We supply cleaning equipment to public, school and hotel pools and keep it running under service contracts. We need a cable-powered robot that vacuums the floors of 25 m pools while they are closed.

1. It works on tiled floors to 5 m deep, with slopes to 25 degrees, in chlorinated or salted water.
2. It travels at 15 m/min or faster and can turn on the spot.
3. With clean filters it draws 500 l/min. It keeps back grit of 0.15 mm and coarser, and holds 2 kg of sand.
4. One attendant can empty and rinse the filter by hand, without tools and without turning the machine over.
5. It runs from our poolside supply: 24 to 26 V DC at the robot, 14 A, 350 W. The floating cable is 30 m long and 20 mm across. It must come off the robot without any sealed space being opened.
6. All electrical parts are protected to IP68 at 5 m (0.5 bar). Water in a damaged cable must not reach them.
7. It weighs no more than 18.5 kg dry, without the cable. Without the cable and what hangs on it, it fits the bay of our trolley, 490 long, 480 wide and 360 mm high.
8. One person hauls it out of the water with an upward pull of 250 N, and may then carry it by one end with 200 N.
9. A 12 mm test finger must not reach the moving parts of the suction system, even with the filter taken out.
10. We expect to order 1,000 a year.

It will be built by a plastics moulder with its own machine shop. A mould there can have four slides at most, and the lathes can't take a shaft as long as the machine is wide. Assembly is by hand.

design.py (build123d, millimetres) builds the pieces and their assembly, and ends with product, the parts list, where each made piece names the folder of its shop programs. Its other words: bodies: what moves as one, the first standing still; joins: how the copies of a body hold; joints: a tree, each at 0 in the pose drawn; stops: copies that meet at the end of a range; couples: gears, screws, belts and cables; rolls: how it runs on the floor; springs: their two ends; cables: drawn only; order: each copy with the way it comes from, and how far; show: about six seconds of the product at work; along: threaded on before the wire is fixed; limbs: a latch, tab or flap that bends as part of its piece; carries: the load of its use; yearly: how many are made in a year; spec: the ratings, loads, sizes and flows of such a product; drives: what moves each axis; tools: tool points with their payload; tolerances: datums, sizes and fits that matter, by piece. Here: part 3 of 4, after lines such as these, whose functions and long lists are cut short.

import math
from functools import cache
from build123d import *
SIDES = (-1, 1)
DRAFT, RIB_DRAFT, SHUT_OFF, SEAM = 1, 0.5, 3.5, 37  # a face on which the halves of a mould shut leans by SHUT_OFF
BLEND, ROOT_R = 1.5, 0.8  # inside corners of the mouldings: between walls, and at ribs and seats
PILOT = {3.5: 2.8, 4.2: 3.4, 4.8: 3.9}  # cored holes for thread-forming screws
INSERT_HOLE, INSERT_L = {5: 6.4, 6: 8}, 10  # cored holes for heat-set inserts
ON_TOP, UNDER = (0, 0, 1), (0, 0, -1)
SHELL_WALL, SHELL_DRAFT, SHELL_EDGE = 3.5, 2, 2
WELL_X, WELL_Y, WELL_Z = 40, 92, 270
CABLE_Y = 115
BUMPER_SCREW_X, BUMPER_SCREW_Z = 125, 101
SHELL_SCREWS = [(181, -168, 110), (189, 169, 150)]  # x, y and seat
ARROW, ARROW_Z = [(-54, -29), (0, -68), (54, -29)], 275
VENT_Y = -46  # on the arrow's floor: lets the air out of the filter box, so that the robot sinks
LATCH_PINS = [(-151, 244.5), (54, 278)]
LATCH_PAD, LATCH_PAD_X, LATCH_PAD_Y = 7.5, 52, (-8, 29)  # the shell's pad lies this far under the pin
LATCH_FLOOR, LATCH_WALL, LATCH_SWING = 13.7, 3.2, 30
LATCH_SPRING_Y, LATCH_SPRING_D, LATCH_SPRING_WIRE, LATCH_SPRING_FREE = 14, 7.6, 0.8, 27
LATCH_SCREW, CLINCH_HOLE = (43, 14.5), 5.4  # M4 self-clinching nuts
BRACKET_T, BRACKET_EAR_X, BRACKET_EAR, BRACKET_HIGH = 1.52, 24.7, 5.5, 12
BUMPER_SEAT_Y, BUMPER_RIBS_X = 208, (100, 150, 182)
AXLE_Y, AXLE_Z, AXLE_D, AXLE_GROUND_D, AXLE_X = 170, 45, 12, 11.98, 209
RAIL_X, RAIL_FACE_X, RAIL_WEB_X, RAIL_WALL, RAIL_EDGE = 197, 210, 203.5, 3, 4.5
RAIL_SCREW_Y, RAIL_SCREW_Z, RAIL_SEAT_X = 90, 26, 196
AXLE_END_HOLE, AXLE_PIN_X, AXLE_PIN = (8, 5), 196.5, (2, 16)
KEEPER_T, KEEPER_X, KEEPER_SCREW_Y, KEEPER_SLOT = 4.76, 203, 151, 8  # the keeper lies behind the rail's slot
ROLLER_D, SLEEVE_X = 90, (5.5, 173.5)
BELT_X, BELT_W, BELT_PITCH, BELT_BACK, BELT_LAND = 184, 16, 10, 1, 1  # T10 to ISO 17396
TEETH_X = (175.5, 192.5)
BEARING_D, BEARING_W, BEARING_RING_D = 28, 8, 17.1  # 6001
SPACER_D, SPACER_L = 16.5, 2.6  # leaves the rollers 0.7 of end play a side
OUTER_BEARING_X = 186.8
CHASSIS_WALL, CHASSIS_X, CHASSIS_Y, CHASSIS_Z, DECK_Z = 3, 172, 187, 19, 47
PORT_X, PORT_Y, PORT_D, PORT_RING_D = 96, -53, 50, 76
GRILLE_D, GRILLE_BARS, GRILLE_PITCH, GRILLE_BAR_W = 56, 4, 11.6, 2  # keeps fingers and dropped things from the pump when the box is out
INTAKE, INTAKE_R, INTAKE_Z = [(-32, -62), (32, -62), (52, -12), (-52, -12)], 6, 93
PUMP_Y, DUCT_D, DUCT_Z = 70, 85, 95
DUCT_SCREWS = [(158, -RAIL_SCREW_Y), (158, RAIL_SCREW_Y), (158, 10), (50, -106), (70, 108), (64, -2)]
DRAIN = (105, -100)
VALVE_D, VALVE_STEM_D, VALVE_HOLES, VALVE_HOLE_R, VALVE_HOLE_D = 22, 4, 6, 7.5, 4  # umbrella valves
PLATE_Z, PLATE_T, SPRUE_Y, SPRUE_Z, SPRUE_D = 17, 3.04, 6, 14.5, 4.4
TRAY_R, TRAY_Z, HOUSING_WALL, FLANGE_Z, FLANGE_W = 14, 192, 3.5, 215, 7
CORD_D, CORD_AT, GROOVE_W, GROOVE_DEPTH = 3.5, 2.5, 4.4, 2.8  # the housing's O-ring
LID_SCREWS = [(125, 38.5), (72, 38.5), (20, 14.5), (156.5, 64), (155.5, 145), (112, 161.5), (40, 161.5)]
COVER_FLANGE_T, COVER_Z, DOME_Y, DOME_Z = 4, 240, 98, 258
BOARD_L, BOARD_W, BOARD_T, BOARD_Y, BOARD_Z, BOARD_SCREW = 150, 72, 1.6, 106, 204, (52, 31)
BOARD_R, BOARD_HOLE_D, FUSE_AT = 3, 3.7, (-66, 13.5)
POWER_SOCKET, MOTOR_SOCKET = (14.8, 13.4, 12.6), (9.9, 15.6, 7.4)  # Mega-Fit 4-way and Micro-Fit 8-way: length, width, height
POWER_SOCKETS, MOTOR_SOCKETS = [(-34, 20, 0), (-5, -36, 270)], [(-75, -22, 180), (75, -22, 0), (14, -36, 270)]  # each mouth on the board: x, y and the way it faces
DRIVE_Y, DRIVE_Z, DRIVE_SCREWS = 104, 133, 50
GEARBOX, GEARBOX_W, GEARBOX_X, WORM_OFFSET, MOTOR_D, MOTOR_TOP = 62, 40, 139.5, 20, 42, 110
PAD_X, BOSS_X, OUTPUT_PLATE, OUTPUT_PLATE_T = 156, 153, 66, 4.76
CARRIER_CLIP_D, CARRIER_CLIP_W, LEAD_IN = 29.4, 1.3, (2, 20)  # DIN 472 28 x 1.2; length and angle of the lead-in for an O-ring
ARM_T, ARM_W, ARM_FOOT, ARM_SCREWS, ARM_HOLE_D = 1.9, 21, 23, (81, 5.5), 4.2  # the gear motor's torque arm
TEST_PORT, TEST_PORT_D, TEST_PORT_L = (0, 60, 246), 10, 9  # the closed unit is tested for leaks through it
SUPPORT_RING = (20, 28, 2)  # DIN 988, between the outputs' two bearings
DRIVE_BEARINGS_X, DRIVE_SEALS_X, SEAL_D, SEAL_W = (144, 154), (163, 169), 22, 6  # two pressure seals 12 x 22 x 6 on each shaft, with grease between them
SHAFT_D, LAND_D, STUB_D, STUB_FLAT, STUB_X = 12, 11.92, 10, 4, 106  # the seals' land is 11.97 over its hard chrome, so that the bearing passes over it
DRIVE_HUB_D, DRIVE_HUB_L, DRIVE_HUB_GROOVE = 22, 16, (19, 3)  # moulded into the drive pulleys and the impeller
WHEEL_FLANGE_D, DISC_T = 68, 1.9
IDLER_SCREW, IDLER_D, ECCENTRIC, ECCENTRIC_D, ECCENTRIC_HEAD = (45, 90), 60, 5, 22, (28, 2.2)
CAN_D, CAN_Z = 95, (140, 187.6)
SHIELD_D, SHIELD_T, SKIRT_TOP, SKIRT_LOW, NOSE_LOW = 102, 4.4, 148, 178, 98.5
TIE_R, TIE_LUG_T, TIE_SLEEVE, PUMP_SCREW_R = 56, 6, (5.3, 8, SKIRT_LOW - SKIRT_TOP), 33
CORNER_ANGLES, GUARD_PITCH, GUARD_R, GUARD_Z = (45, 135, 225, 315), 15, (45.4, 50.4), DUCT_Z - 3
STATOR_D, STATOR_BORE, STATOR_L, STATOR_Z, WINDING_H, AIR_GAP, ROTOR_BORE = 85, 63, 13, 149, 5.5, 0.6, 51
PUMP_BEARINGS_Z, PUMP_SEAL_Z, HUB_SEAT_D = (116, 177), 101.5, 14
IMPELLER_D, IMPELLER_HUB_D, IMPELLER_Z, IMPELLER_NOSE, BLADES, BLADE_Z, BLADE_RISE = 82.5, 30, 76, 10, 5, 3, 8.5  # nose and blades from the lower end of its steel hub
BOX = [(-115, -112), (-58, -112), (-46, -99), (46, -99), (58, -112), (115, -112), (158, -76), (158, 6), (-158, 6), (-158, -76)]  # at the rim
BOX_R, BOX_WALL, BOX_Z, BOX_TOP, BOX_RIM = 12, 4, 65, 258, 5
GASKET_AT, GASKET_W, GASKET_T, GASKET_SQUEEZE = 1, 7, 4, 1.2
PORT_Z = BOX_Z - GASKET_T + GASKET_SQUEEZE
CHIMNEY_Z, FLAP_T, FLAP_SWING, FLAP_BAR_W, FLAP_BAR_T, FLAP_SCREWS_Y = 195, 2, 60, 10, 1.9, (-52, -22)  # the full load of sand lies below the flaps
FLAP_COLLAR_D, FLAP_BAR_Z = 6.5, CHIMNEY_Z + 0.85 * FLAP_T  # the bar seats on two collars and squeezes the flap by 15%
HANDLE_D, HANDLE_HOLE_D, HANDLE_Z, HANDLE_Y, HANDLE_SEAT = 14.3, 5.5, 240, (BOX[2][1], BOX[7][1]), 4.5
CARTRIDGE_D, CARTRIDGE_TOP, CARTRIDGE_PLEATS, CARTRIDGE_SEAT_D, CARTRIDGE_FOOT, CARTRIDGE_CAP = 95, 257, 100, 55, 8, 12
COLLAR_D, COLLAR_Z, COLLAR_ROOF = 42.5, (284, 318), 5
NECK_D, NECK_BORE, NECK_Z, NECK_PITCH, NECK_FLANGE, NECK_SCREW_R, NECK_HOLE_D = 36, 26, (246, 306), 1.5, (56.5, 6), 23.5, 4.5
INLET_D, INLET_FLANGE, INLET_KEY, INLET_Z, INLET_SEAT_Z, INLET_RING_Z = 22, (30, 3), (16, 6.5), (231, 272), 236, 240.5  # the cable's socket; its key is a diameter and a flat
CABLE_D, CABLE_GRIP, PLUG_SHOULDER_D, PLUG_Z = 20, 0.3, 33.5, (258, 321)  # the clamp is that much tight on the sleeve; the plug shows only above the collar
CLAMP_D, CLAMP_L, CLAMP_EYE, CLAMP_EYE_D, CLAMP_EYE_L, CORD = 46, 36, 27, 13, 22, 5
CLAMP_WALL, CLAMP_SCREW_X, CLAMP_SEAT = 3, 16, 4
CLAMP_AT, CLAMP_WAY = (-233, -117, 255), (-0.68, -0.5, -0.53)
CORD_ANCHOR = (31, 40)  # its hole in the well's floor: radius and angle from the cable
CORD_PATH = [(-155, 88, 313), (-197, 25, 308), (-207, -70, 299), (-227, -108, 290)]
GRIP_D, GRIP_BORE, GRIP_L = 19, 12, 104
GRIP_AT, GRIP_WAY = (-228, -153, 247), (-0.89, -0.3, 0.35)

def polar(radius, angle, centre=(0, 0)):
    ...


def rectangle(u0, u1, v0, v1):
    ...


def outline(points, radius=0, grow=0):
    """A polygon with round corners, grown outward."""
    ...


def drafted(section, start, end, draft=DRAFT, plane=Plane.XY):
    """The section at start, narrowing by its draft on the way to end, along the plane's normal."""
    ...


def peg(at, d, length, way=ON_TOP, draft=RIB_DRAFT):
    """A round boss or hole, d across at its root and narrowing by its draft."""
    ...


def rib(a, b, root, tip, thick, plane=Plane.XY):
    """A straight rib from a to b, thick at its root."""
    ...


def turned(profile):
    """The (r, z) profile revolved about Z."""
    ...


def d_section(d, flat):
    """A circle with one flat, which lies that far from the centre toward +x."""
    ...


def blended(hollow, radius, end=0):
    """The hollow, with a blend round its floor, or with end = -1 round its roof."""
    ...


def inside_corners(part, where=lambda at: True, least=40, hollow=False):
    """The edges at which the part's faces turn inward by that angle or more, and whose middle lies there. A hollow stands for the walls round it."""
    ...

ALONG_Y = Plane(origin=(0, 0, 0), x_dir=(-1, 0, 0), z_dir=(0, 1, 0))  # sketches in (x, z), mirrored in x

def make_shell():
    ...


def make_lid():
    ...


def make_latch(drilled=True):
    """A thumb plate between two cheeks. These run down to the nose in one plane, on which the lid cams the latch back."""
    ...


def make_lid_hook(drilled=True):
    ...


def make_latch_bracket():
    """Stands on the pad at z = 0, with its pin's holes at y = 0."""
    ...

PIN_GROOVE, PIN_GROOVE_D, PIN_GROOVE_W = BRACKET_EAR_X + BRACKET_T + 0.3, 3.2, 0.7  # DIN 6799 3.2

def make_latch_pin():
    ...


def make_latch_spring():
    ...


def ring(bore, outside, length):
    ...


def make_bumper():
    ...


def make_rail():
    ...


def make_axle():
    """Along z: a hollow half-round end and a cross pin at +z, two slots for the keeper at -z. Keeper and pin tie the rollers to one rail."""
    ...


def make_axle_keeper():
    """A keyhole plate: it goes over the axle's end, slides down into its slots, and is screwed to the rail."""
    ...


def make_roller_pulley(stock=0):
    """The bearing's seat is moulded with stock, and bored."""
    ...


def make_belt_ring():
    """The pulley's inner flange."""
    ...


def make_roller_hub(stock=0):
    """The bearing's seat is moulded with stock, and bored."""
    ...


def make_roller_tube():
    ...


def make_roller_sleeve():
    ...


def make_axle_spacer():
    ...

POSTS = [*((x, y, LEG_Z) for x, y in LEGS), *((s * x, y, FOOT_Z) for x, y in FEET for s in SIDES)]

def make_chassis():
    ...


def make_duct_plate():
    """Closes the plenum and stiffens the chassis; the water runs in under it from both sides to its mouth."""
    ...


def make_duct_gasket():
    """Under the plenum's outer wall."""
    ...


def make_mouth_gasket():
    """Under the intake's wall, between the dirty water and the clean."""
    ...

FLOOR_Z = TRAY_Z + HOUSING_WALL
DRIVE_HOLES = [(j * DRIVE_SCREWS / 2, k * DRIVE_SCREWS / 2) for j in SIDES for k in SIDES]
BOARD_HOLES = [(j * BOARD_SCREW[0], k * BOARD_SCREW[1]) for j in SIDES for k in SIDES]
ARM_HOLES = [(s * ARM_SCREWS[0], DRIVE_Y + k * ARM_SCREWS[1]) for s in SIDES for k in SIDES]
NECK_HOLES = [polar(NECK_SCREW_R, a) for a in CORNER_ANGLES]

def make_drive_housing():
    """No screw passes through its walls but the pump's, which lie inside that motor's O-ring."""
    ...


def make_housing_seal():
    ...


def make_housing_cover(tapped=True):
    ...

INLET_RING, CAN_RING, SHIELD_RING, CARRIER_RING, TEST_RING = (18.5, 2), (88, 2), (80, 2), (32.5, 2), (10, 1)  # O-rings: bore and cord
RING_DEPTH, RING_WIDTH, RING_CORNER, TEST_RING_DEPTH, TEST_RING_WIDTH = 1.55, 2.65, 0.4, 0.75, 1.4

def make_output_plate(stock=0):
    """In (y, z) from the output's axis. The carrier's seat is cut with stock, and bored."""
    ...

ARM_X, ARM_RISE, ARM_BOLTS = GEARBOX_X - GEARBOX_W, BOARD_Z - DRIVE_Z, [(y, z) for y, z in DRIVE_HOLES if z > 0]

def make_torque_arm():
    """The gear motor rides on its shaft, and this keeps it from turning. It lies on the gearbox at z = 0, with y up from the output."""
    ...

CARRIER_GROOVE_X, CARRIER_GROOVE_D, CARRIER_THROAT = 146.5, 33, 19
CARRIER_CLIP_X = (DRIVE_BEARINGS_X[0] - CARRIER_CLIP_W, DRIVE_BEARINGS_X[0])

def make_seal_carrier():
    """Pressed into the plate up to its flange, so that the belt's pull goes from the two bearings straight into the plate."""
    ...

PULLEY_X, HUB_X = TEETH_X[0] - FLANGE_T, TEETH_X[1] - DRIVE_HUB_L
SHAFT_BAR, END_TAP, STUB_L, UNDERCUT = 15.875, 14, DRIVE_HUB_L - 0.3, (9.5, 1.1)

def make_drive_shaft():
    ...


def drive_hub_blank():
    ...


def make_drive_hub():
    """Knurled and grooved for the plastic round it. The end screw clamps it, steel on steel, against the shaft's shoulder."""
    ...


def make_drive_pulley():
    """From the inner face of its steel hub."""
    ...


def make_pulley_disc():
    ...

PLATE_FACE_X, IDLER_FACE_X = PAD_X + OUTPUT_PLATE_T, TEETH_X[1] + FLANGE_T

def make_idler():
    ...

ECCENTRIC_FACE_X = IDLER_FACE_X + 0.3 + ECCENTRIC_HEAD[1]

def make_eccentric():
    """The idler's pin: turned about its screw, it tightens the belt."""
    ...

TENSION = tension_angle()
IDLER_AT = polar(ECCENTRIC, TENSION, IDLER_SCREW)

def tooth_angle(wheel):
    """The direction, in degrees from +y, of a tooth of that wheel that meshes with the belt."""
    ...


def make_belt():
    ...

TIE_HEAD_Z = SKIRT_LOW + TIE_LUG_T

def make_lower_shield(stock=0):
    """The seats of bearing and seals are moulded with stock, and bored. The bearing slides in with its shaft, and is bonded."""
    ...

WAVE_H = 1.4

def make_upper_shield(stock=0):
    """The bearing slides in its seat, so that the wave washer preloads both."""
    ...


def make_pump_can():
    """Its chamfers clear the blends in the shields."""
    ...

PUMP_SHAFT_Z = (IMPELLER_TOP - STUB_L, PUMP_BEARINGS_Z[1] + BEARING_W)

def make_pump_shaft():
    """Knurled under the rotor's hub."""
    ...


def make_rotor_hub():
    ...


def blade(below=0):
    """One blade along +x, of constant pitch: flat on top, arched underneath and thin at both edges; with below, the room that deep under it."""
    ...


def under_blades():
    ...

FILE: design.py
def make_impeller():
    """Turns clockwise from above and throws the water up: 500 l/min against 15 kPa, for 0.64 N m at 2800 rpm."""
    low, high, hub = -IMPELLER_NOSE, DRIVE_HUB_L, IMPELLER_HUB_D / 2
    with BuildPart() as reliefs:  # under each blade the hub's draft runs the other way
        add(under_blades())
        add(peg((0, 0, high), IMPELLER_HUB_D - 1, high - low, UNDER, DRAFT), mode=Mode.SUBTRACT)
    with BuildPart() as impeller:
        add(turned([(0, low), (hub - 1, low), (hub, low + 3), (hub - 0.4, high), (0, high)]))
        add(reliefs.part, mode=Mode.SUBTRACT)
        with PolarLocations(0, BLADES):
            add(blade())
        add(peg((0, 0, low), IMPELLER_D, high - low, draft=0), mode=Mode.INTERSECT)
        add([drive_hub_blank(), peg((0, 0, low), DRIVE_HUB_D - 1, IMPELLER_NOSE, draft=DRAFT)], mode=Mode.SUBTRACT)
    return impeller.part


# ---------------------------------------------------------------- filter box

BOX_FLOOR, HANDLE_L = BOX_Z + BOX_WALL, HANDLE_Y[1] - HANDLE_Y[0] - 2 * HANDLE_SEAT


def chimney(grow):
    return drafted(outline(INTAKE, INTAKE_R, grow), BOX_Z, CHIMNEY_Z)


@cache
def box_room():
    with BuildPart() as room:
        add(drafted(outline(BOX, BOX_R, -BOX_WALL), BOX_TOP, BOX_FLOOR))
        add(chimney(BOX_WALL + 1), mode=Mode.SUBTRACT)
        fillet(room.faces().sort_by(Axis.Z)[0].edges(), BOX_WALL / 2)
        add([peg((s * PORT_X, PORT_Y, BOX_FLOOR), CARTRIDGE_SEAT_D, CARTRIDGE_FOOT) for s in SIDES], mode=Mode.SUBTRACT)
    return room.part


def make_filter_box(drilled=True):
    with BuildPart() as box:
        add(blended(drafted(outline(BOX, BOX_R), BOX_TOP, BOX_Z), 1.5 * BOX_WALL))
        add(drafted(outline(BOX, BOX_R, BOX_RIM), BOX_TOP, BOX_TOP - BOX_WALL, DRAFT))
        fillet(inside_corners(box.part), BLEND)
        add(box_room(), mode=Mode.SUBTRACT)
        add(chimney(1), mode=Mode.SUBTRACT)  # stands over the chassis's intake, so that the dirt stays in
        add(drafted(outline(INTAKE, INTAKE_R, 3.5), BOX_Z, BOX_Z + 3, 45), mode=Mode.SUBTRACT)
        add(rib(*((0, y) for y in FLAP_BAR_Y), CHIMNEY_Z, CHIMNEY_Z - BOX_WALL, FLAP_BAR_W))  # carries the flaps, which shut on the chimney's rim
        for s in SIDES:
            add(peg((s * PORT_X, PORT_Y, BOX_Z), PORT_D, BOX_WALL + CARTRIDGE_FOOT), mode=Mode.SUBTRACT)
            add([rib((s * x, y), (s * (x + 16), y), BOX_Z + 1, DECK_Z, 3) for x, y in ((98, -104), (128, -4))])  # feet
        for y in FLAP_SCREWS_Y:
            add([peg((0, y, CHIMNEY_Z - 1), 8, 12, UNDER), peg((0, y, CHIMNEY_Z), FLAP_COLLAR_D, FLAP_BAR_Z - CHIMNEY_Z)])
            add(peg((0, y, FLAP_BAR_Z), PILOT[3.5], 12.2, UNDER), mode=Mode.SUBTRACT)
        for y, s in zip(HANDLE_Y, SIDES):  # square seats for the handle, which also props the walls against the suction
            add(drafted(outline(rectangle(-11, 11, *sorted((y, y - s * HANDLE_SEAT)))), HANDLE_Z - 14, BOX_TOP - BOX_WALL + 1, 0))
            if drilled:
                add(peg((0, y, HANDLE_Z), HANDLE_HOLE_D, HANDLE_SEAT, (0, -s, 0), 0), mode=Mode.SUBTRACT)
    return box.part


def make_box_gasket():
    with BuildPart() as gasket:
        with BuildSketch():
            add(outline(BOX, BOX_R, GASKET_AT + GASKET_W / 2))
            add(outline(BOX, BOX_R, GASKET_AT - GASKET_W / 2), mode=Mode.SUBTRACT)
        extrude(amount=GASKET_T)
    return gasket.part


PORT_GASKET = (GRILLE_D + 2, GRILLE_D + 14)


def make_port_gasket():
    return ring(*PORT_GASKET, GASKET_T)


def make_flap():
    """One sheet, screwed down along its middle, makes both inlet flaps."""
    with BuildPart() as flap:
        with BuildSketch():
            add(outline(INTAKE, INTAKE_R, 2))
            with Locations([(0, y) for y in FLAP_SCREWS_Y]):
                Circle(FLAP_COLLAR_D / 2 + 0.1, mode=Mode.SUBTRACT)
        extrude(amount=FLAP_T)
    return flap.part


FLAP_BAR_Y = (INTAKE[0][1], INTAKE[2][1])


def make_flap_bar():
    with BuildPart() as bar:
        with BuildSketch():
            add(outline(rectangle(-FLAP_BAR_W / 2, FLAP_BAR_W / 2, *FLAP_BAR_Y), 2))
            with Locations([(0, y) for y in FLAP_SCREWS_Y]):
                Circle(2, mode=Mode.SUBTRACT)
        extrude(amount=FLAP_BAR_T)
    return bar.part


def make_box_handle():
    r = HANDLE_D / 2
    return turned([(0, END_TAP), (2.5, END_TAP), (2.5, 0), (r - 0.5, 0), (r, 0.5), (r, HANDLE_L - 0.5), (r - 0.5, HANDLE_L), (2.5, HANDLE_L), (2.5, HANDLE_L - END_TAP), (0, HANDLE_L - END_TAP)])


# ---------------------------------------------------------------- cable entry

NECK_RELIEF, NECK_THREAD_Z = 3, 278


def make_cable_neck():
    """Screwed down over the socket's flange. It takes the plug's pull, twist and sideways load, so that none of them reaches a seal."""
    (low, high), r, bore, flange, top = NECK_Z, NECK_D / 2, NECK_BORE / 2, NECK_FLANGE[0] / 2, NECK_Z[0] + NECK_FLANGE[1]
    pocket, roof = INLET_FLANGE[0] / 2 + 0.2, low + INLET_FLANGE[1] + 0.1
    with BuildPart() as neck:
        add(turned([(pocket + 0.5, low), (flange, low), (flange, top), (r, top), (r, NECK_THREAD_Z - NECK_RELIEF), (r - 1.1, NECK_THREAD_Z - NECK_RELIEF), (r - 1.1, NECK_THREAD_Z), (r, NECK_THREAD_Z),
                    (r, high - 1), (r - 1, high), (bore + 1, high), (bore, high - 1), (bore, roof), (pocket, roof), (pocket, low + 0.5)]))
        add([peg((*at, low), NECK_HOLE_D, NECK_FLANGE[1], draft=0) for at in NECK_HOLES], mode=Mode.SUBTRACT)
    return neck.part


COLLAR_R_TOP, COLLAR_MOUTH = 7, 24


def make_cable_collar():
    """Screws down on the neck, and clamps the plug by its shoulder."""
    (low, high), roof = COLLAR_Z, COLLAR_Z[1] - COLLAR_ROOF
    with BuildPart() as collar:
        add(turned([(NECK_D / 2, low), (COLLAR_D / 2, low), (COLLAR_D / 2, high), (COLLAR_MOUTH / 2, high), (COLLAR_MOUTH / 2, roof), (NECK_D / 2, roof)]))
        fillet(collar.edges().filter_by(GeomType.CIRCLE).group_by(Axis.Z)[-1].sort_by(SortBy.RADIUS)[-1], COLLAR_R_TOP)
    return collar.part


def clamp_barrel(inset=0):
    r, end = CLAMP_D / 2 - inset, CLAMP_L / 2 - inset
    with BuildPart() as barrel:
        with BuildSketch(Plane.XZ) as section:
            Polygon((0, -end - 1), (r - 1, 1 - end), (r, 0), (r - 1, end - 1), (0, end + 1), align=None)
            fillet([v for v in section.vertices() if v.X > CABLE_D / 2 and v.Y], 8 - inset)
        revolve(axis=Axis.Z)
    return barrel.part


def make_cable_clamp():
    """One of two like halves. Screwed shut, they grip the cable's sleeve, and the lifting cord in the eye on +x."""
    r, end, out = CLAMP_EYE_D / 2, CLAMP_EYE_L / 2, CLAMP_D / 2
    with BuildPart() as room:
        add(clamp_barrel(CLAMP_WALL))
        add([peg((s * CLAMP_SCREW_X, out, 0), 12, out + 1, (0, -1, 0)) for s in SIDES], mode=Mode.SUBTRACT)
        add(rib((-out, 0), (out, 0), out, -1, 2.6, ALONG_Y), mode=Mode.SUBTRACT)
    with BuildPart() as clamp:
        add(clamp_barrel())
        add(Pos(CLAMP_EYE, 0) * turned([(0, -end - 0.5), (r - 1, -end), (r, 1 - end), (r, end - 1), (r - 1, end), (0, end + 0.5)]))
        add(room.part, mode=Mode.SUBTRACT)
        split(bisect_by=ALONG_Y)
        Cylinder(CABLE_D / 2 - CABLE_GRIP, 2 * CLAMP_L, mode=Mode.SUBTRACT)
        with Locations((CLAMP_EYE, 0)):
            Cylinder(CORD / 2 - 0.1, CLAMP_L, mode=Mode.SUBTRACT)
        for s in SIDES:  # each pocket takes an M4 nut or a screw's head
            add(drafted(outline([polar(4.3, a, (s * CLAMP_SCREW_X, 0)) for a in range(30, 360, 60)]), out, CLAMP_SEAT, RIB_DRAFT, ALONG_Y), mode=Mode.SUBTRACT)
            add(peg((s * CLAMP_SCREW_X, 0, 0), 4.5, CLAMP_SEAT, (0, 1, 0)), mode=Mode.SUBTRACT)
    return clamp.part


def make_grip():
    with BuildPart() as grip:
        Cylinder(GRIP_D / 2, GRIP_L)
        Cylinder(GRIP_BORE / 2, GRIP_L, mode=Mode.SUBTRACT)
        add(peg((0, 0, 0), CORD + 0.5, GRIP_D, (1, 0, 0), 0), mode=Mode.SUBTRACT)  # the cord is knotted inside
    return grip.part


def make_board():
    with BuildPart() as board:
        with BuildSketch():
            RectangleRounded(BOARD_L, BOARD_W, BOARD_R)
            with Locations(BOARD_HOLES):
                Circle(BOARD_HOLE_D / 2, mode=Mode.SUBTRACT)
            with Locations([Location((x, y), angle) for x, y, angle in POWER_SOCKETS]):
                with Locations((-8.6, 0)):  # peg
                    Circle(1.5, mode=Mode.SUBTRACT)
                with Locations((-18.65, 0)), GridLocations(5.5, 5.7, 2, 2):  # pins
                    Circle(0.9, mode=Mode.SUBTRACT)
            with Locations([Location((x, y), angle) for x, y, angle in MOTOR_SOCKETS]), Locations((-4.6, -2.35), (-4.6, 2.35)):  # pegs
                Circle(1.5, mode=Mode.SUBTRACT)
            with Locations(FUSE_AT), GridLocations(3.4, 9.92, 2, 2, align=(Align.MIN, Align.MIN)):  # fuse holder
                Circle(0.9, mode=Mode.SUBTRACT)
        extrude(amount=BOARD_T)
    return board.part


# ---------------------------------------------------------------- bought pieces

def hexagon(flats):
    with BuildSketch() as socket:
        RegularPolygon(flats / 2, 6, major_radius=False)
    return socket.sketch


def six_lobes(d):
    """The hexalobular recess, to ISO 10664, of a screw that thick."""
    size = {3.5: 3.35, 4: 3.95, 4.2: 3.95, 4.8: 4.5, 5: 4.5, 6: 5.6}[d]
    with BuildSketch() as socket:
        Circle(size / 2)
        with PolarLocations(0.56 * size, 6):
            Circle(0.2 * size, mode=Mode.SUBTRACT)
    return socket.sketch


def screw(d, length, head, socket, point):
    """A screw with the (r, z) head, that socket, and a point that long."""
    top = head[-1][1]
    with BuildPart() as piece:
        add(turned([(0, -length), (d / 10 if point > 1 else d / 2 - point, -length), (d / 2, point - length), (d / 2, 0), *head, (0, top)]))
        extrude(Pos(0, 0, top) * socket, amount=0.6 * top, dir=UNDER, mode=Mode.SUBTRACT)
    return piece.part


def make_tapping_screw(d, length):
    r = 0.945 * d
    return screw(d, length, [(r, 0), (r, 0.45 * d), (0.88 * r, 0.66 * d), (0.66 * r, 0.83 * d)], six_lobes(d), 0.8 * d)


def make_button_screw(d, length):
    r, high = {4: 3.8, 5: 4.75, 6: 5.25}[d], 0.55 * d
    return screw(d, length, [(r, 0), (r, 0.15 * high), (0.9 * r, 0.4 * high), (0.74 * r, 0.75 * high), (0.56 * r, high)], six_lobes(d), 0.6)


def make_cap_screw(d, length):
    r = {4: 3.5, 5: 4.25}[d]
    return screw(d, length, [(r, 0), (r, 0.9 * d), (0.9 * r, d)], hexagon(d - 1), 0.6)


TEST_PLUG_L = 8


def make_test_plug():
    return screw(TEST_PORT_D, TEST_PLUG_L, [(7, 0), (7, 2.6), (6.6, 3)], hexagon(5), 0.6)


def nut(d, flats, high):
    with BuildPart() as piece:
        with BuildSketch():
            RegularPolygon(flats / 2, 6, major_radius=False)
            Circle(d / 2, mode=Mode.SUBTRACT)
        extrude(amount=high)
    return piece.part


def make_idler_nut():
    with BuildPart() as piece:
        add(nut(6, 10, 5.2))
        add(turned([(3, 5.2), (4.7, 5.2), (4, 7), (3, 7)]))
    return piece.part


def make_insert(d):
    """Drawn at the size of its hole; the knurl that melts into the wall stands 0.35 beyond"""
    return turned(rectangle(d / 2, INSERT_HOLE[d] / 2, -INSERT_L, 0))


def make_axle_pin():
    d, length = AXLE_PIN
    with BuildPart() as pin:
        add(turned([(0.3 * d, -length / 2), (0.4 * d, -length / 2), (d / 2, 0.5 - length / 2), (d / 2, length / 2 - 0.5), (0.4 * d, length / 2), (0.3 * d, length / 2)]))
        Box(d, 0.15 * d, length, align=(Align.MIN, Align.CENTER, Align.CENTER), mode=Mode.SUBTRACT)
    return pin.part


def make_carrier_clip():
    """Sprung into its groove, with its gap and lugs at -y."""
    r, width, lug, gap = CARRIER_CLIP_D / 2, 2.9, 4.8, 5.4
    with BuildPart() as clip:
        with BuildSketch():
            Circle(r)
            with Locations((0, -0.2 * width)):
                Circle(r - 0.8 * width, mode=Mode.SUBTRACT)
            with Locations((0, -r)):
                Rectangle(gap + 8, 2 * lug + 2)
            Circle(r, mode=Mode.INTERSECT)
            Rectangle(gap, 2 * r, align=(Align.CENTER, Align.MAX), mode=Mode.SUBTRACT)
            with Locations([(s * (gap / 2 + 2), lug - r - 1) for s in SIDES]):
                Circle(1, mode=Mode.SUBTRACT)
        extrude(amount=CARRIER_CLIP_W - 0.1)
    return clip.part


def make_clinch_nut():
    return turned([(2, -0.9), (CLINCH_HOLE / 2, -0.9), (CLINCH_HOLE / 2, 0), (3.95, 0), (3.95, 2), (2, 2)])


def make_clip():
    with BuildPart() as clip:
        add(ring(PIN_GROOVE_D, 7, 0.6))
        Box(7, 2.7, 2, align=(Align.MIN, Align.CENTER, Align.CENTER), mode=Mode.SUBTRACT)
    return clip.part


def make_o_ring(size):
    with BuildPart() as o_ring:
        Torus(sum(size) / 2, size[1] / 2)
    return o_ring.part


def make_inner_ring():
    bore, outside = AXLE_D / 2, BEARING_RING_D / 2
    return turned([(bore + 0.3, 0), (outside, 0), (outside, BEARING_W), (bore + 0.3, BEARING_W), (bore, BEARING_W - 0.3), (bore, 0.3)])


def make_outer_ring():
    bore, outside = BEARING_RING_D / 2 + 0.3, BEARING_D / 2
    return turned([(bore, 0), (outside - 0.3, 0), (outside, 0.3), (outside, BEARING_W - 0.3), (outside - 0.3, BEARING_W), (bore, BEARING_W)])


def make_shaft_seal():
    """The open side, with the lip's spring, faces +z."""
    r, h, w = LAND_D / 2, (SEAL_D - LAND_D) / 2, SEAL_W
    case = [(0.93, 0), (1, 0.1), (1, 0.9), (0.93, 1), (0.76, 1), (0.72, 0.95), (0.72, 0.28)]
    lips = [(0.3, 0.28), (0.25, 0.42), (0.3, 0.56), (0.4, 0.62), (0.4, 0.72), (0.3, 0.76), (0.36, 0.84), (0.3, 0.95), (0.23, 0.95), (0, 0.72), (0.2, 0.28), (0.2, 0.18), (0, 0.1), (0, 0.04), (0.22, 0)]
    return turned([*((r + a * h, b * w) for a, b in case), *((r + a * w, b * w) for a, b in lips)])


def make_check_valve():
    """Its umbrella lies on z = 0, on the outside of the wall; suction holds it shut."""
    rim, stem, barb = VALVE_D / 2, VALVE_STEM_D / 2, -PLATE_T
    return turned([(0, 2.2), (3, 2.2), (rim, 0.6), (rim, 0), (stem, 0), (stem, barb), (stem + 0.7, barb), (stem + 0.7, barb - 1), (stem - 0.8, barb - 5), (0, barb - 5)])


def make_wave_washer():
    thick = 0.3
    wave = lambda r: Edge.make_spline([(*polar(r, a), (WAVE_H - thick) / 2 * (1 + math.cos(math.radians(3 * a)))) for a in range(0, 360, 10)], periodic=True)
    with BuildPart() as washer:
        extrude(Face.make_surface_from_curves(wave(11.5), wave(13.8)), amount=thick, dir=ON_TOP)
    return washer.part


STATOR_SLOTS, ROTOR_POLES = 18, 20


def make_stator():
    with BuildPart() as stack:
        add(ring(STATOR_BORE, STATOR_D, STATOR_L))
        with PolarLocations(STATOR_BORE / 2, STATOR_SLOTS):
            Box(2.4, 1.2, 3 * STATOR_L, mode=Mode.SUBTRACT)
    return stack.part

def make_windings():
    inner, outer = STATOR_BORE / 2 + 1.3, STATOR_D / 2 - 2.2
    with BuildPart() as windings:
        for root, way in ((0, -1), (STATOR_L, 1)):
            knee, tip = root + way * (WINDING_H - 1.6), root + way * WINDING_H
            add(turned([(inner, root), (outer, root), (outer, knee), (outer - 1.6, tip), (inner + 1.6, tip), (inner, knee)]))
            with Locations((0, 0, tip)), PolarLocations((inner + outer) / 2, STATOR_SLOTS):
                Box(outer - inner + 2, 1, 1.5 * WINDING_H, mode=Mode.SUBTRACT)
    return windings.part


def make_hall_board():
    """Half a ring on the upper windings, with three sensors that reach down to the magnets."""
    top = STATOR_L + WINDING_H
    with BuildPart() as board:
        add(turned(rectangle(STATOR_BORE / 2 + 0.4, STATOR_D / 2 - 4, top, top + 1.2)))
        split(bisect_by=Plane.XZ)
        with Locations((0, 0, STATOR_L + 0.2)), PolarLocations(STATOR_BORE / 2 + 0.65, 3, 258, 36):
            Box(1, 2.8, WINDING_H + 0.5, align=(Align.CENTER, Align.CENTER, Align.MIN))
    return board.part


def make_rotor():
    outside = STATOR_BORE - 2 * AIR_GAP
    with BuildPart() as rotor:
        add(turned(rectangle(ROTOR_BORE / 2, outside / 2, -2, STATOR_L + 2)))
        with PolarLocations(outside / 2, ROTOR_POLES):
            Box(6, 0.5, 3 * STATOR_L, mode=Mode.SUBTRACT)
    return rotor.part


OUTPUT_D, GEARBOX_TAP, LEAD_OUT = 20, 12, (77, 6)  # the lead leaves this high above the output, through a grommet this long


def make_gear_motor():
    """About the middle of its hollow output, which lies along z; the motor stands along +y."""
    up = (0, 1, 0)
    with BuildPart() as unit:
        with BuildSketch():
            RectangleRounded(GEARBOX, GEARBOX, 6)
            with Locations((WORM_OFFSET, GEARBOX / 2)):
                RectangleRounded(GEARBOX_W - 6, 16, 2)
        extrude(amount=GEARBOX_W / 2, both=True)
        add(peg((WORM_OFFSET, GEARBOX / 2 + 6, 0), MOTOR_D, MOTOR_TOP - GEARBOX / 2 - 14, up, 0))
        add(peg((WORM_OFFSET, MOTOR_TOP - 8, 0), MOTOR_D - 2, 8, up, 10))
        add(peg((WORM_OFFSET, LEAD_OUT[0], 0), 11, MOTOR_D / 2 + LEAD_OUT[1], (-1, 0, 0), 0))
        Cylinder(OUTPUT_D / 2 + 0.1, GEARBOX_W, mode=Mode.SUBTRACT)
        add([peg((y, z, s * GEARBOX_W / 2), 6, GEARBOX_TAP, (0, 0, -s), 0) for y, z in DRIVE_HOLES for s in SIDES], mode=Mode.SUBTRACT)
    return unit.part


def make_gear_motor_output():
    with BuildPart() as output:
        with BuildSketch():
            Circle(OUTPUT_D / 2)
            add(d_section(STUB_D, STUB_FLAT + 0.03), mode=Mode.SUBTRACT)
        extrude(amount=GEARBOX_W / 2, both=True)
        add([peg((0, 0, s * GEARBOX_W / 2), STUB_D + 0.4, 1.5, (0, 0, -s), 0) for s in SIDES], mode=Mode.SUBTRACT)
    return output.part


def make_cable_socket():
    """Its contacts are potted in, so that neither an open entry nor a flooded cable lets water by."""
    (low, high), r, groove, (flange, thick) = INLET_Z, INLET_D / 2, INLET_RING[0] / 2 + 0.25, INLET_FLANGE
    seat, top = INLET_SEAT_Z + 0.3, NECK_Z[0]
    with BuildPart() as socket:
        add(turned([(0, seat), (r - 0.6, seat), (r, seat + 1.5), (r, INLET_RING_Z), (groove, INLET_RING_Z), (groove, INLET_RING_Z + RING_WIDTH), (r, INLET_RING_Z + RING_WIDTH), (r, top),
                    (flange / 2, top), (flange / 2, top + thick), (r, top + thick), (r, high), (0, high)]))
        add(drafted(d_section(*INLET_KEY), low, seat, 0))
        add(drafted(d_section(INLET_KEY[0] + 0.1, INLET_KEY[1] + 0.05), PLUG_Z[0] - 0.5, high, 0), mode=Mode.SUBTRACT)
    return socket.part


def make_cable_plug():
    """Moulded on the cable's cores, strain member and sleeve; its own seal lies round the keyed nose."""
    (low, high), r, boot, shoulder = PLUG_Z, NECK_BORE / 2 - 0.1, COLLAR_MOUTH / 2 - 0.2, PLUG_SHOULDER_D / 2
    foot, roof = INLET_Z[1] + 0.5, COLLAR_Z[1] - COLLAR_ROOF
    with BuildPart() as plug:
        add(turned([(0, foot), (r - 1, foot), (r, foot + 1), (r, NECK_Z[1]), (shoulder, NECK_Z[1]), (shoulder, roof), (boot, roof), (boot, high - 1), (boot - 1, high), (0, high)]))
        add(drafted(d_section(*INLET_KEY), low, foot, 0))
    return plug.part


PLUG_REACH = 9


def plug_nose(size, grow=0):
    length, width, height = size
    return drafted(outline([(2 - length, 1 - width / 2), (0, 1 - width / 2), (0, width / 2 - 2.5), (2 - length, width / 2 - 2.5)]), 1 - grow, height - 1 + grow, 0)


def make_socket(size):
    """Lies on the board, its mouth at the origin and facing +x; the plug's nose is off centre, so that it fits one way only."""
    length, width, height = size
    with BuildPart() as socket:
        Box(length, width, height, align=(Align.MAX, Align.CENTER, Align.MIN))
        add(plug_nose(size), mode=Mode.SUBTRACT)
    return socket.part


def make_plug(size):
    _, width, height = size
    with BuildPart() as plug:
        with Locations((0, 0, 0.5)):
            Box(PLUG_REACH, width - 1, height - 1, align=(Align.MIN, Align.CENTER, Align.MIN))
        add(plug_nose(size, 0.03))
        add(rib((-3, 0), (PLUG_REACH - 1, 0), height + 0.2, height + 1.6, 3.5))  # latch
        add(rib((3, 0), (5, 0), height - 1, height + 1, 3.5))
    return plug.part


PLEATS_L = CARTRIDGE_TOP - BOX_FLOOR - CARTRIDGE_FOOT - CARTRIDGE_CAP


def make_cartridge_foot():
    """Soft, and tight on the box's spigot, so that no dirt passes by."""
    return ring(CARTRIDGE_SEAT_D - 1, CARTRIDGE_D, CARTRIDGE_FOOT)


def make_cartridge_pleats():
    crest, root = CARTRIDGE_D / 2 - 0.5, CARTRIDGE_SEAT_D / 2 + 1
    with BuildPart() as pleats:
        with BuildSketch(Plane.XY.offset(CARTRIDGE_FOOT)):
            Polygon(*(polar(root if k % 2 else crest, k * 180 / CARTRIDGE_PLEATS) for k in range(2 * CARTRIDGE_PLEATS)), align=None)
            Circle(CARTRIDGE_SEAT_D / 2 - 1.5, mode=Mode.SUBTRACT)
        extrude(amount=PLEATS_L)
    return pleats.part


def make_cartridge_cap():
    low, r = CARTRIDGE_FOOT + PLEATS_L, CARTRIDGE_D / 2
    top = low + CARTRIDGE_CAP
    with BuildPart() as cap:
        add(turned([(0, low), (r, low), (r, top - 1), (r - 1, top), (r - 9, top), (r - 10, low + 3), (0, low + 3)]))
        add(rib((0, 9 - r), (0, r - 9), low + 2, top, 5))  # finger grip
    return cap.part


# ---------------------------------------------------------------- where the copies stand; left is -x, front is -y

def facing(at, way, x_dir=None):
    return Plane(origin=at, z_dir=way, x_dir=x_dir).location


def axial(side, y, z, angle=0, x=0):
    """A frame whose z points out of that side, and whose x lies at that angle from +y."""
    return facing((side * x, y, z), (side, 0, 0), (0, *polar(1, angle)))


def square_to(axis, way):
    return Vector(axis).cross(Vector(way).cross(Vector(axis))).normalized()


def up(z):
    return Pos(0, 0, z)


FLIP = Rot(180, 0, 0)
TURNS = [Rot(0, 0, 180), Rot(0, 0, 0)]  # left and right, or front and rear
ROLLERS = [axial(s, end * AXLE_Y, AXLE_Z, tooth_angle(0 if end > 0 else 3)) for end in SIDES for s in SIDES]
ROLLER_BEARINGS = [roller * up(x) for roller in ROLLERS for x in (SPACER_L / 2, OUTER_BEARING_X)]
SPACERS = [axial(1, end * AXLE_Y, AXLE_Z, x=x - SPACER_L / 2) for end in SIDES for x in (0, -end * (OUTER_BEARING_X + BEARING_W + SPACER_L / 2))]
OUTPUTS = [axial(s, DRIVE_Y, DRIVE_Z, tooth_angle(1)) for s in SIDES]
OUTPUT_HOLES = [axial(s, DRIVE_Y + y, DRIVE_Z + z) for s in SIDES for y, z in DRIVE_HOLES]
GEARBOX_MID = GEARBOX_X - GEARBOX_W / 2
IDLERS = [axial(s, *IDLER_AT, TENSION + 180) for s in SIDES]
PUMP = Pos(0, PUMP_Y)
IMPELLER = PUMP * up(IMPELLER_Z)
BEARINGS = [*(output * up(x) for output in OUTPUTS for x in DRIVE_BEARINGS_X), *(PUMP * up(z) for z in PUMP_BEARINGS_Z)]
SEALS = [*(output * up(x) for output in OUTPUTS for x in DRIVE_SEALS_X), *(PUMP * up(PUMP_SEAL_Z + k * SEAL_W) * FLIP for k in (1, 2))]
ARMS = [facing((s * ARM_X, DRIVE_Y, DRIVE_Z), (-s, 0, 0), (0, -s, 0)) for s in SIDES]
BOARD = Pos(0, BOARD_Y, BOARD_Z)
POWER_PLACES, MOTOR_PLACES = ([BOARD * Location((x, y, BOARD_T), angle) for x, y, angle in sockets] for sockets in (POWER_SOCKETS, MOTOR_SOCKETS))
NECK = Pos(0, CABLE_Y)
LATCHES = [Pos(0, y, z) for y, z in LATCH_PINS]
BRACKET_HOLES = [latch * Pos(s * LATCH_SCREW[0], LATCH_SCREW[1], -LATCH_PAD) for latch in LATCHES for s in SIDES]
SHELL_SEATS = [Pos(s * x, y, z) for x, y, z in SHELL_SCREWS for s in SIDES]
PORTS = [Pos(s * PORT_X, PORT_Y) for s in SIDES]
HANDLE_ENDS = [facing((0, y, HANDLE_Z), (0, s, 0)) for y, s in zip(HANDLE_Y, SIDES)]
EYE_WAY = square_to(CLAMP_WAY, ON_TOP)
CLAMP = facing(CLAMP_AT, CLAMP_WAY, EYE_WAY)
CLAMP_OPENS = CLAMP.y_axis.direction
CLAMP_BOLTS = [CLAMP * facing((s * CLAMP_SCREW_X, 0, 0), (0, 1, 0), (1, 0, 0)) for s in SIDES]
EYE = Vector(CLAMP_AT) + EYE_WAY * CLAMP_EYE
EYE_IN, EYE_OUT = (EYE + Vector(CLAMP_WAY).normalized() * s * CLAMP_L * 0.4 for s in SIDES)
KNOT_WAY = square_to(GRIP_WAY, (0, 0.25, 1))


def knot(at, way, d):
    """A stopper knot that bears on what lies that way."""
    return turned([(0, -4), (0.34 * d, -4), (d / 2, -2), (d / 2, 2), (0.34 * d, 4.6), (0, 4.6)]).moved(facing(at, way))


def make_cord():
    """Carries the robot out of the water: knotted under the well's floor, half round the cable, through the clamp's eye, and knotted inside the grip."""
    radius, z, leaves = (CABLE_D + CORD) / 2 + 1, PLUG_Z[1] + CORD + 1, -92
    on_loop = lambda angle: (*polar(radius, angle, (0, CABLE_Y)), z)
    anchor, mouth = Vector(*polar(*CORD_ANCHOR, (0, CABLE_Y)), WELL_Z - SHELL_WALL - 2 - 4.6), Vector(GRIP_AT) + KNOT_WAY * (GRIP_D / 2 + 1)
    with BuildPart() as cord:
        with BuildLine() as path:
            rise = Line(anchor, (anchor.X, anchor.Y, COLLAR_Z[1] - 16))
            loop = ThreePointArc(on_loop(leaves + 50), on_loop(leaves + 25), on_loop(leaves))
            Spline(rise @ 1, (*polar(COLLAR_D / 2 + 1, 5, (0, CABLE_Y)), z - 4), loop @ 0, tangents=[ON_TOP, loop % 0])
            run = Spline(loop @ 1, *CORD_PATH, EYE_IN, tangents=[loop % 1, CLAMP_WAY])
            Line(EYE_IN, EYE_OUT)
            bight = TangentArc(EYE_OUT, EYE_OUT + (6, -14, -3), tangent=CLAMP_WAY)
            Spline(bight @ 1, mouth, tangents=[bight % 1, -KNOT_WAY])
            Line(mouth, GRIP_AT)
        with BuildSketch(Plane.XY.offset(anchor.Z)), Locations((anchor.X, anchor.Y)):
            Circle(CORD / 2)
        sweep(path=path.wire())
        add([knot(anchor, ON_TOP, 12), knot(run @ 0.5, run % 0.5, 11), knot(GRIP_AT, KNOT_WAY, 8.8)])
    return cord.part


if __name__ == "__main__":
    bumper, rail, axle, keeper, spacer = make_bumper(), make_rail(), make_axle(), make_axle_keeper(), make_axle_spacer()
    pulley, belt_ring, hub, tube, sleeve = make_roller_pulley(), make_belt_ring(), make_roller_hub(), make_roller_tube(), make_roller_sleeve()
    inner_ring, outer_ring, shaft_seal, belt = make_inner_ring(), make_outer_ring(), make_shaft_seal(), make_belt()
    small_screw, middle_screw, large_screw = make_tapping_screw(3.5, 9.5), make_tapping_screw(4.2, 16), make_tapping_screw(4.8, 19)
    end_screw, plate_screw, pleats, drive_hub = make_button_screw(5, 12), make_button_screw(6, 12), make_cartridge_pleats(), make_drive_hub()
    assembly = Compound(children=[
        make_chassis(),  # Chassis-1
        up(PLATE_Z - PLATE_T) * make_duct_plate(),  # Duct plate-1
        up(PLATE_Z) * make_duct_gasket(),  # Duct gasket-1
        up(PLATE_Z) * make_mouth_gasket(),  # Mouth gasket-1
        *[facing((s * DRAIN[0], DRAIN[1], PLATE_Z - PLATE_T), UNDER) * make_check_valve() for s in SIDES],  # Drain valve
        *[facing((s * x, y, PLATE_Z - PLATE_T), UNDER) * middle_screw for x, y in DUCT_SCREWS for s in SIDES],  # Duct screw
        *[seat * make_insert(6) for seat in SHELL_SEATS],  # Shell insert
        make_shell(),  # Shell-1
        *[seat * up(SHELL_WALL) * ring(6.4, 12, 1.6) for seat in SHELL_SEATS],  # Shell washer
        *[seat * up(SHELL_WALL + 1.6) * make_button_screw(6, 16) for seat in SHELL_SEATS],  # Shell screw
        *[turn * bumper for turn in TURNS],  # Bumper
        *[turn * facing((s * BUMPER_SCREW_X, BUMPER_SEAT_Y, BUMPER_SCREW_Z), (0, 1, 0)) * large_screw for turn in TURNS for s in SIDES],  # Bumper screw
        *[turn * rail for turn in TURNS],  # Rail
        *[turn * axial(1, s * RAIL_SCREW_Y, RAIL_SCREW_Z, x=RAIL_SEAT_X + RAIL_WALL) * large_screw for turn in TURNS for s in SIDES],  # Rail screw
        *[turn * axial(1, AXLE_Y, AXLE_Z, 180) * axle for turn in TURNS],  # Axle
        *[turn * axial(1, -AXLE_Y, AXLE_Z, x=KEEPER_X - KEEPER_T) * keeper for turn in TURNS],  # Axle keeper
        *[turn * axial(1, -KEEPER_SCREW_Y, AXLE_Z, x=KEEPER_X + RAIL_WALL) * ring(5.3, 10, 1) for turn in TURNS],  # Keeper washer
        *[turn * axial(1, -KEEPER_SCREW_Y, AXLE_Z, x=KEEPER_X + RAIL_WALL + 1) * make_button_screw(5, 10) for turn in TURNS],  # Keeper screw
        *[turn * Pos(AXLE_PIN_X, AXLE_Y, AXLE_Z) * make_axle_pin() for turn in TURNS],  # Axle pin
        *[place * spacer for place in SPACERS],  # Axle spacer
        *[place * inner_ring for place in ROLLER_BEARINGS],  # Roller bearing inner
        *[place * outer_ring for place in ROLLER_BEARINGS],  # Roller bearing outer
        *[roller * pulley for roller in ROLLERS],  # Roller pulley
        *[roller * up(SLEEVE_X[1]) * belt_ring for roller in ROLLERS],  # Belt ring
        *[roller * hub for roller in ROLLERS],  # Roller hub
        *[roller * tube for roller in ROLLERS],  # Roller tube
        *[roller * sleeve for roller in ROLLERS],  # Roller sleeve
        *[axial(1, 0, 0, x=s * BELT_X) * belt for s in SIDES],  # Belt
        make_drive_housing(),  # Drive housing-1
        *[facing((x, y, top - CHASSIS_WALL), UNDER) * large_screw for x, y, top in POSTS],  # Unit screw
        up(FLANGE_Z - GROOVE_DEPTH / 2) * make_housing_seal(),  # Housing seal-1
        make_housing_cover(),  # Housing cover-1
        *[Pos(s * x, y, FLANGE_Z + COVER_FLANGE_T) * middle_screw for x, y in LID_SCREWS for s in SIDES],  # Cover screw
        Pos(*TEST_PORT) * make_test_plug(),  # Test plug-1
        Pos(*TEST_PORT) * up(-TEST_RING_DEPTH / 2) * make_o_ring(TEST_RING),  # Test ring-1
        *[axial(1, DRIVE_Y, DRIVE_Z, x=s * GEARBOX_MID) * make_gear_motor() for s in SIDES],  # Gear motor
        *[output * up(GEARBOX_MID) * make_gear_motor_output() for output in OUTPUTS],  # Gear motor output
        *[arm * make_torque_arm() for arm in ARMS],  # Torque arm
        *[arm * Pos(y, z, ARM_T) * plate_screw for arm in ARMS for y, z in ARM_BOLTS],  # Arm bolt
        *[Pos(x, y, BOARD_Z + ARM_T) * small_screw for x, y in ARM_HOLES],  # Arm screw
        *[output * make_drive_shaft() for output in OUTPUTS],  # Drive shaft
        *[output * make_seal_carrier() for output in OUTPUTS],  # Seal carrier
        *[output * up(CARRIER_GROOVE_X + RING_WIDTH / 2) * make_o_ring(CARRIER_RING) for output in OUTPUTS],  # Carrier ring
        *[place * inner_ring for place in BEARINGS],  # Bearing inner
        *[place * outer_ring for place in BEARINGS],  # Bearing outer
        *[output * up(DRIVE_BEARINGS_X[0] + BEARING_W) * ring(*SUPPORT_RING) for output in OUTPUTS],  # Support ring
        *[output * up(CARRIER_CLIP_X[0] + 0.05) * make_carrier_clip() for output in OUTPUTS],  # Carrier clip
        *[place * shaft_seal for place in SEALS],  # Shaft seal
        *[axial(1, DRIVE_Y, DRIVE_Z, x=x) * make_output_plate() for x in (-PLATE_FACE_X, PAD_X)],  # Output plate
        *[hole * up(PAD_X) * make_insert(6) for hole in OUTPUT_HOLES],  # Output insert
        *[hole * up(PLATE_FACE_X) * plate_screw for hole in OUTPUT_HOLES],  # Output screw
        *[place * drive_hub for place in (*(output * up(HUB_X) for output in OUTPUTS), IMPELLER)],  # Drive hub
        *[output * up(HUB_X) * make_drive_pulley() for output in OUTPUTS],  # Drive pulley
        *[output * up(TEETH_X[1]) * make_pulley_disc() for output in OUTPUTS],  # Pulley disc
        *[output * up(TEETH_X[1] + DISC_T) * end_screw for output in OUTPUTS],  # Pulley screw
        *[place * make_idler() for place in IDLERS],  # Idler
        *[place * make_eccentric() for place in IDLERS],  # Eccentric
        *[axial(s, *IDLER_SCREW, x=ECCENTRIC_FACE_X) * make_button_screw(6, 50) for s in SIDES],  # Idler screw
        *[axial(s, *IDLER_SCREW, x=PAD_X) * FLIP * make_idler_nut() for s in SIDES],  # Idler nut
        PUMP * make_lower_shield(),  # Lower shield-1
        *[PUMP * Pos(*polar(TIE_R, a), SKIRT_TOP) * make_insert(5) for a in CORNER_ANGLES],  # Tie insert
        PUMP * make_pump_can(),  # Pump can-1
        *[PUMP * up(z + s * RING_DEPTH / 2) * make_o_ring(CAN_RING) for z, s in zip(CAN_Z, SIDES)],  # Can ring
        PUMP * up(STATOR_Z) * make_stator(),  # Stator-1
        PUMP * up(STATOR_Z) * make_windings(),  # Windings-1
        PUMP * up(STATOR_Z) * make_hall_board(),  # Hall board-1
        PUMP * up(STATOR_Z) * make_rotor(),  # Rotor-1
        PUMP * make_rotor_hub(),  # Rotor hub-1
        PUMP * make_pump_shaft(),  # Pump shaft-1
        PUMP * up(PUMP_SHAFT_Z[1]) * make_wave_washer(),  # Wave washer-1
        PUMP * make_upper_shield(),  # Upper shield-1
        *[PUMP * Pos(*polar(TIE_R, a), SKIRT_TOP) * ring(*TIE_SLEEVE) for a in CORNER_ANGLES],  # Tie sleeve
        *[PUMP * Pos(*polar(TIE_R, a), TIE_HEAD_Z) * make_cap_screw(5, 45) for a in CORNER_ANGLES],  # Tie screw
        PUMP * up(TRAY_Z - RING_DEPTH / 2) * make_o_ring(SHIELD_RING),  # Shield ring-1
        *[PUMP * Pos(*polar(PUMP_SCREW_R, a), FLOOR_Z) * make_tapping_screw(4.2, 13) for a in CORNER_ANGLES],  # Pump screw
        IMPELLER * make_impeller(),  # Impeller-1
        IMPELLER * FLIP * ring(5.3, 15, 1.2),  # Impeller washer-1
        IMPELLER * FLIP * up(1.2) * end_screw,  # Impeller screw-1
        BOARD * make_board(),  # Board-1
        *[BOARD * Pos(x, y, BOARD_T) * small_screw for x, y in BOARD_HOLES],  # Board screw
        *[place * make_socket(POWER_SOCKET) for place in POWER_PLACES],  # Power socket
        *[place * make_plug(POWER_SOCKET) for place in POWER_PLACES],  # Power plug
        *[place * make_socket(MOTOR_SOCKET) for place in MOTOR_PLACES],  # Motor socket
        *[place * make_plug(MOTOR_SOCKET) for place in MOTOR_PLACES],  # Motor plug
        NECK * make_cable_neck(),  # Cable neck-1
        *[NECK * Pos(x, y, NECK_Z[0] + NECK_FLANGE[1]) * middle_screw for x, y in NECK_HOLES],  # Neck screw
        NECK * make_cable_socket(),  # Cable socket-1
        NECK * up(INLET_RING_Z + RING_WIDTH / 2) * make_o_ring(INLET_RING),  # Socket ring-1
        NECK * make_cable_plug(),  # Cable plug-1
        NECK * make_cable_collar(),  # Cable collar-1
        *[CLAMP * turn * make_cable_clamp() for turn in (Rot(0, 0, 0), FLIP)],  # Cable clamp
        *[bolt * up(CLAMP_SEAT) * make_cap_screw(4, 12) for bolt in CLAMP_BOLTS],  # Clamp screw
        *[bolt * FLIP * up(CLAMP_SEAT) * Rot(0, 0, 30) * nut(4, 7, 3.2) for bolt in CLAMP_BOLTS],  # Clamp nut
        facing(GRIP_AT, GRIP_WAY, KNOT_WAY) * make_grip(),  # Grip-1
        make_cord(),  # Lifting cord-1
        LATCHES[0] * make_latch(),  # Latch-1
        LATCHES[1] * make_lid_hook(),  # Lid hook-1
        *[latch * up(-LATCH_PAD) * make_latch_bracket() for latch in LATCHES],  # Latch bracket
        *[hole * up(BRACKET_T) * make_clinch_nut() for hole in BRACKET_HOLES],  # Bracket nut
        *[hole * up(-SHELL_WALL) * FLIP * make_button_screw(4, 8) for hole in BRACKET_HOLES],  # Bracket screw
        *[latch * axial(1, 0, 0) * make_latch_pin() for latch in LATCHES],  # Latch pin
        *[latch * axial(s, 0, 0, 0, PIN_GROOVE + 0.05) * make_clip() for latch in LATCHES for s in SIDES],  # Latch clip
        *[latch * Pos(0, LATCH_SPRING_Y, -LATCH_PAD) * make_latch_spring() for latch in LATCHES],  # Latch spring
        *[port * up(PORT_Z) * make_port_gasket() for port in PORTS],  # Port gasket
        make_filter_box(),  # Filter box-1
        up(BOX_TOP) * make_box_gasket(),  # Box gasket-1
        up(CHIMNEY_Z) * make_flap(),  # Flap-1

        up(FLAP_BAR_Z) * make_flap_bar(),  # Flap bar-1
        *[Pos(0, y, FLAP_BAR_Z + FLAP_BAR_T) * make_tapping_screw(3.5, 13) for y in FLAP_SCREWS_Y],  # Flap screw
        HANDLE_ENDS[0] * FLIP * up(HANDLE_SEAT) * make_box_handle(),  # Box handle-1
        *[end * ring(5.3, 20, 1.2) for end in HANDLE_ENDS],  # Handle washer
        *[end * up(1.2) * make_button_screw(5, 16) for end in HANDLE_ENDS],  # Handle screw
        *[port * up(BOX_FLOOR) * make_cartridge_foot() for port in PORTS],  # Cartridge foot
        *[port * up(BOX_FLOOR) * pleats for port in PORTS],  # Cartridge pleats
        *[port * up(BOX_FLOOR) * make_cartridge_cap() for port in PORTS],  # Cartridge cap
        make_lid(),  # Lid-1
        Pos(0, VENT_Y, ARROW_Z) * make_check_valve(),  # Vent valve-1
    ])


# ---------------------------------------------------------------- the product

def copies(name, *numbers):
    """Names of copies: those numbered, or with a range all of it."""
    return [f"{name}-{n}" for k in numbers for n in (k if isinstance(k, range) else [k])]


def first(count):
    return range(1, count + 1)


def made(folder, material, finish, **more):
    return {"folder": folder, "material": material, "finish": finish, **more}


def standard(name, finish="stainless steel"):
    return {"bought": name, "finish": finish}


def unit(name, material, finish, grams, **more):
    return {"bought": name, "material": material, "finish": finish, "grams": grams, **more}


def thread(d, pitch, start, end, male=False):
    return {"male": male, "d": d, "pitch": pitch, "from": list(start), "to": list(end)}


def o_ring(size):
    return standard(f"ORING {size[0]}x{size[1]}", "black rubber")


def insert(d, grams):
    return unit(f"heat-set insert M{d} x {INSERT_L}, stainless, for a hole of {INSERT_HOLE[d]}", A4, STEEL, grams, threads=[thread(d, {5: 0.8, 6: 1}[d], (0, 0, 0), (0, 0, -INSERT_L))])


def put(names, way=None, travel=None, **more):
    return {"put": [names] if isinstance(names, str) else names, **({"from": list(way), "travel": travel} if way else {}), **more}


def group(name, *steps):
    return {"group": name, "steps": list(steps)}


def hinge(name, at, axis=(1, 0, 0), **more):
    return {"name": name, "type": "hinge", "on": "frame", "moves": name, "at": list(at), "axis": list(axis), **more}


def lift(name, on, at, travel, after):
    """What is lifted out by hand, and falls back to its seat."""
    return {"name": name, "type": "slide", "on": on, "moves": name, "at": list(at), "axis": list(ON_TOP), "range": [0, travel], "comes_out": True, "holds_by": "hand", "after": after}


def cable(d, finish, *points):
    return {"d": d, "finish": finish, "through": [["frame", [round(v, 1) for v in at], [round(v, 2) for v in way]] for at, way in points]}


def plug_end(place, size, aside=0, above=0):
    """Where a lead enters a plug, and the way it runs there."""
    return (place * Pos(PLUG_REACH, aside, size[2] / 2 + above)).position, -place.x_axis.direction


YELLOW, BLUE, BLACK, GREY, STEEL = "#f5cc00 plastic", "#0f52a8 plastic", "#1d1d1f plastic", "#8d9094 plastic", "stainless steel"
A4, ACETAL = "stainless steel 316", "acetal (POM)"
GEAR_MOTOR = "brushless worm gear motor 24 V 50 W, 40:1, 75 rpm, 3.7 N m, Hall sensors, 10 mm hollow output"
PUMP_MOTOR = "frameless torque motor 85 x 13, bore 51, 1.4 N m, Hall sensors, wound for 24 V 240 W at 2800 rpm"
WET_BEARING = "stainless ball bearing 6001, 12 x 28 x 8, rings and balls of 316, for water, 480 N static"
CARTRIDGE = "pleated filter cartridge 95 x 188, 100 micron, 0.62 m2"
SOCKETS = [("Power", POWER_SOCKETS), ("Motor", MOTOR_SOCKETS)]
HANDS, ENDS = ("left", "right"), ("front", "rear")
ROLLER_NAMES = [f"{end} {hand} roller" for end in ENDS for hand in HANDS]
OPEN_LATCHES = {f"{end} latch": LATCH_SWING for end in ENDS}
OPEN_FLAPS = {f"{hand} flap": FLAP_SWING for hand in HANDS}
LID_LIFT, BOX_LIFT = 260, 235
DIRT_KG, HAUL, DRAG = 2, 250, 80


def roller_steps(k, side):
    out, back = (side, 0, 0), (-side, 0, 0)
    bearing = lambda n: [f"Roller bearing outer-{n}", f"Roller bearing inner-{n}"]
    return group(ROLLER_NAMES[k - 1], put(f"Roller tube-{k}"), put(f"Roller sleeve-{k}", out, 175), put(f"Roller hub-{k}", back, 25), put(bearing(2 * k - 1), back, 12),
                 put(f"Belt ring-{k}", out, 10), put(f"Roller pulley-{k}", out, 25), put(bearing(2 * k), out, 12))


def axle_steps(k, end):
    left, right, keeper_end = (-1, 0, 0), (1, 0, 0), (-end, 0, 0)
    name = f"{ENDS[k - 1]} axle"
    return [group(name, put(f"Axle-{k}"), put(f"Axle spacer-{2 * k - 1}", right, 220),
                  roller_steps(2 * k - 1, -1), put(f"@{ROLLER_NAMES[2 * k - 2]}", left, 215), roller_steps(2 * k, 1), put(f"@{ROLLER_NAMES[2 * k - 1]}", right, 215),
                  put(f"Axle pin-{k}", ON_TOP, 50), put(f"Axle spacer-{2 * k}", keeper_end, 20), put(f"Axle keeper-{3 - k}", path=[[0, 0, KEEPER_SLOT], [-15 * end, 0, 0]])),
            put(f"@{name}", (0, end, 0), 110)]


def bearing_rings(n):
    return [f"Bearing outer-{n}", f"Bearing inner-{n}"]


def moulded_over(moulding, k, way):
    return [group(f"hub {k}", put(f"Drive hub-{k}"), put(moulding, way, 30)), put(f"@hub {k}", way, 30)]
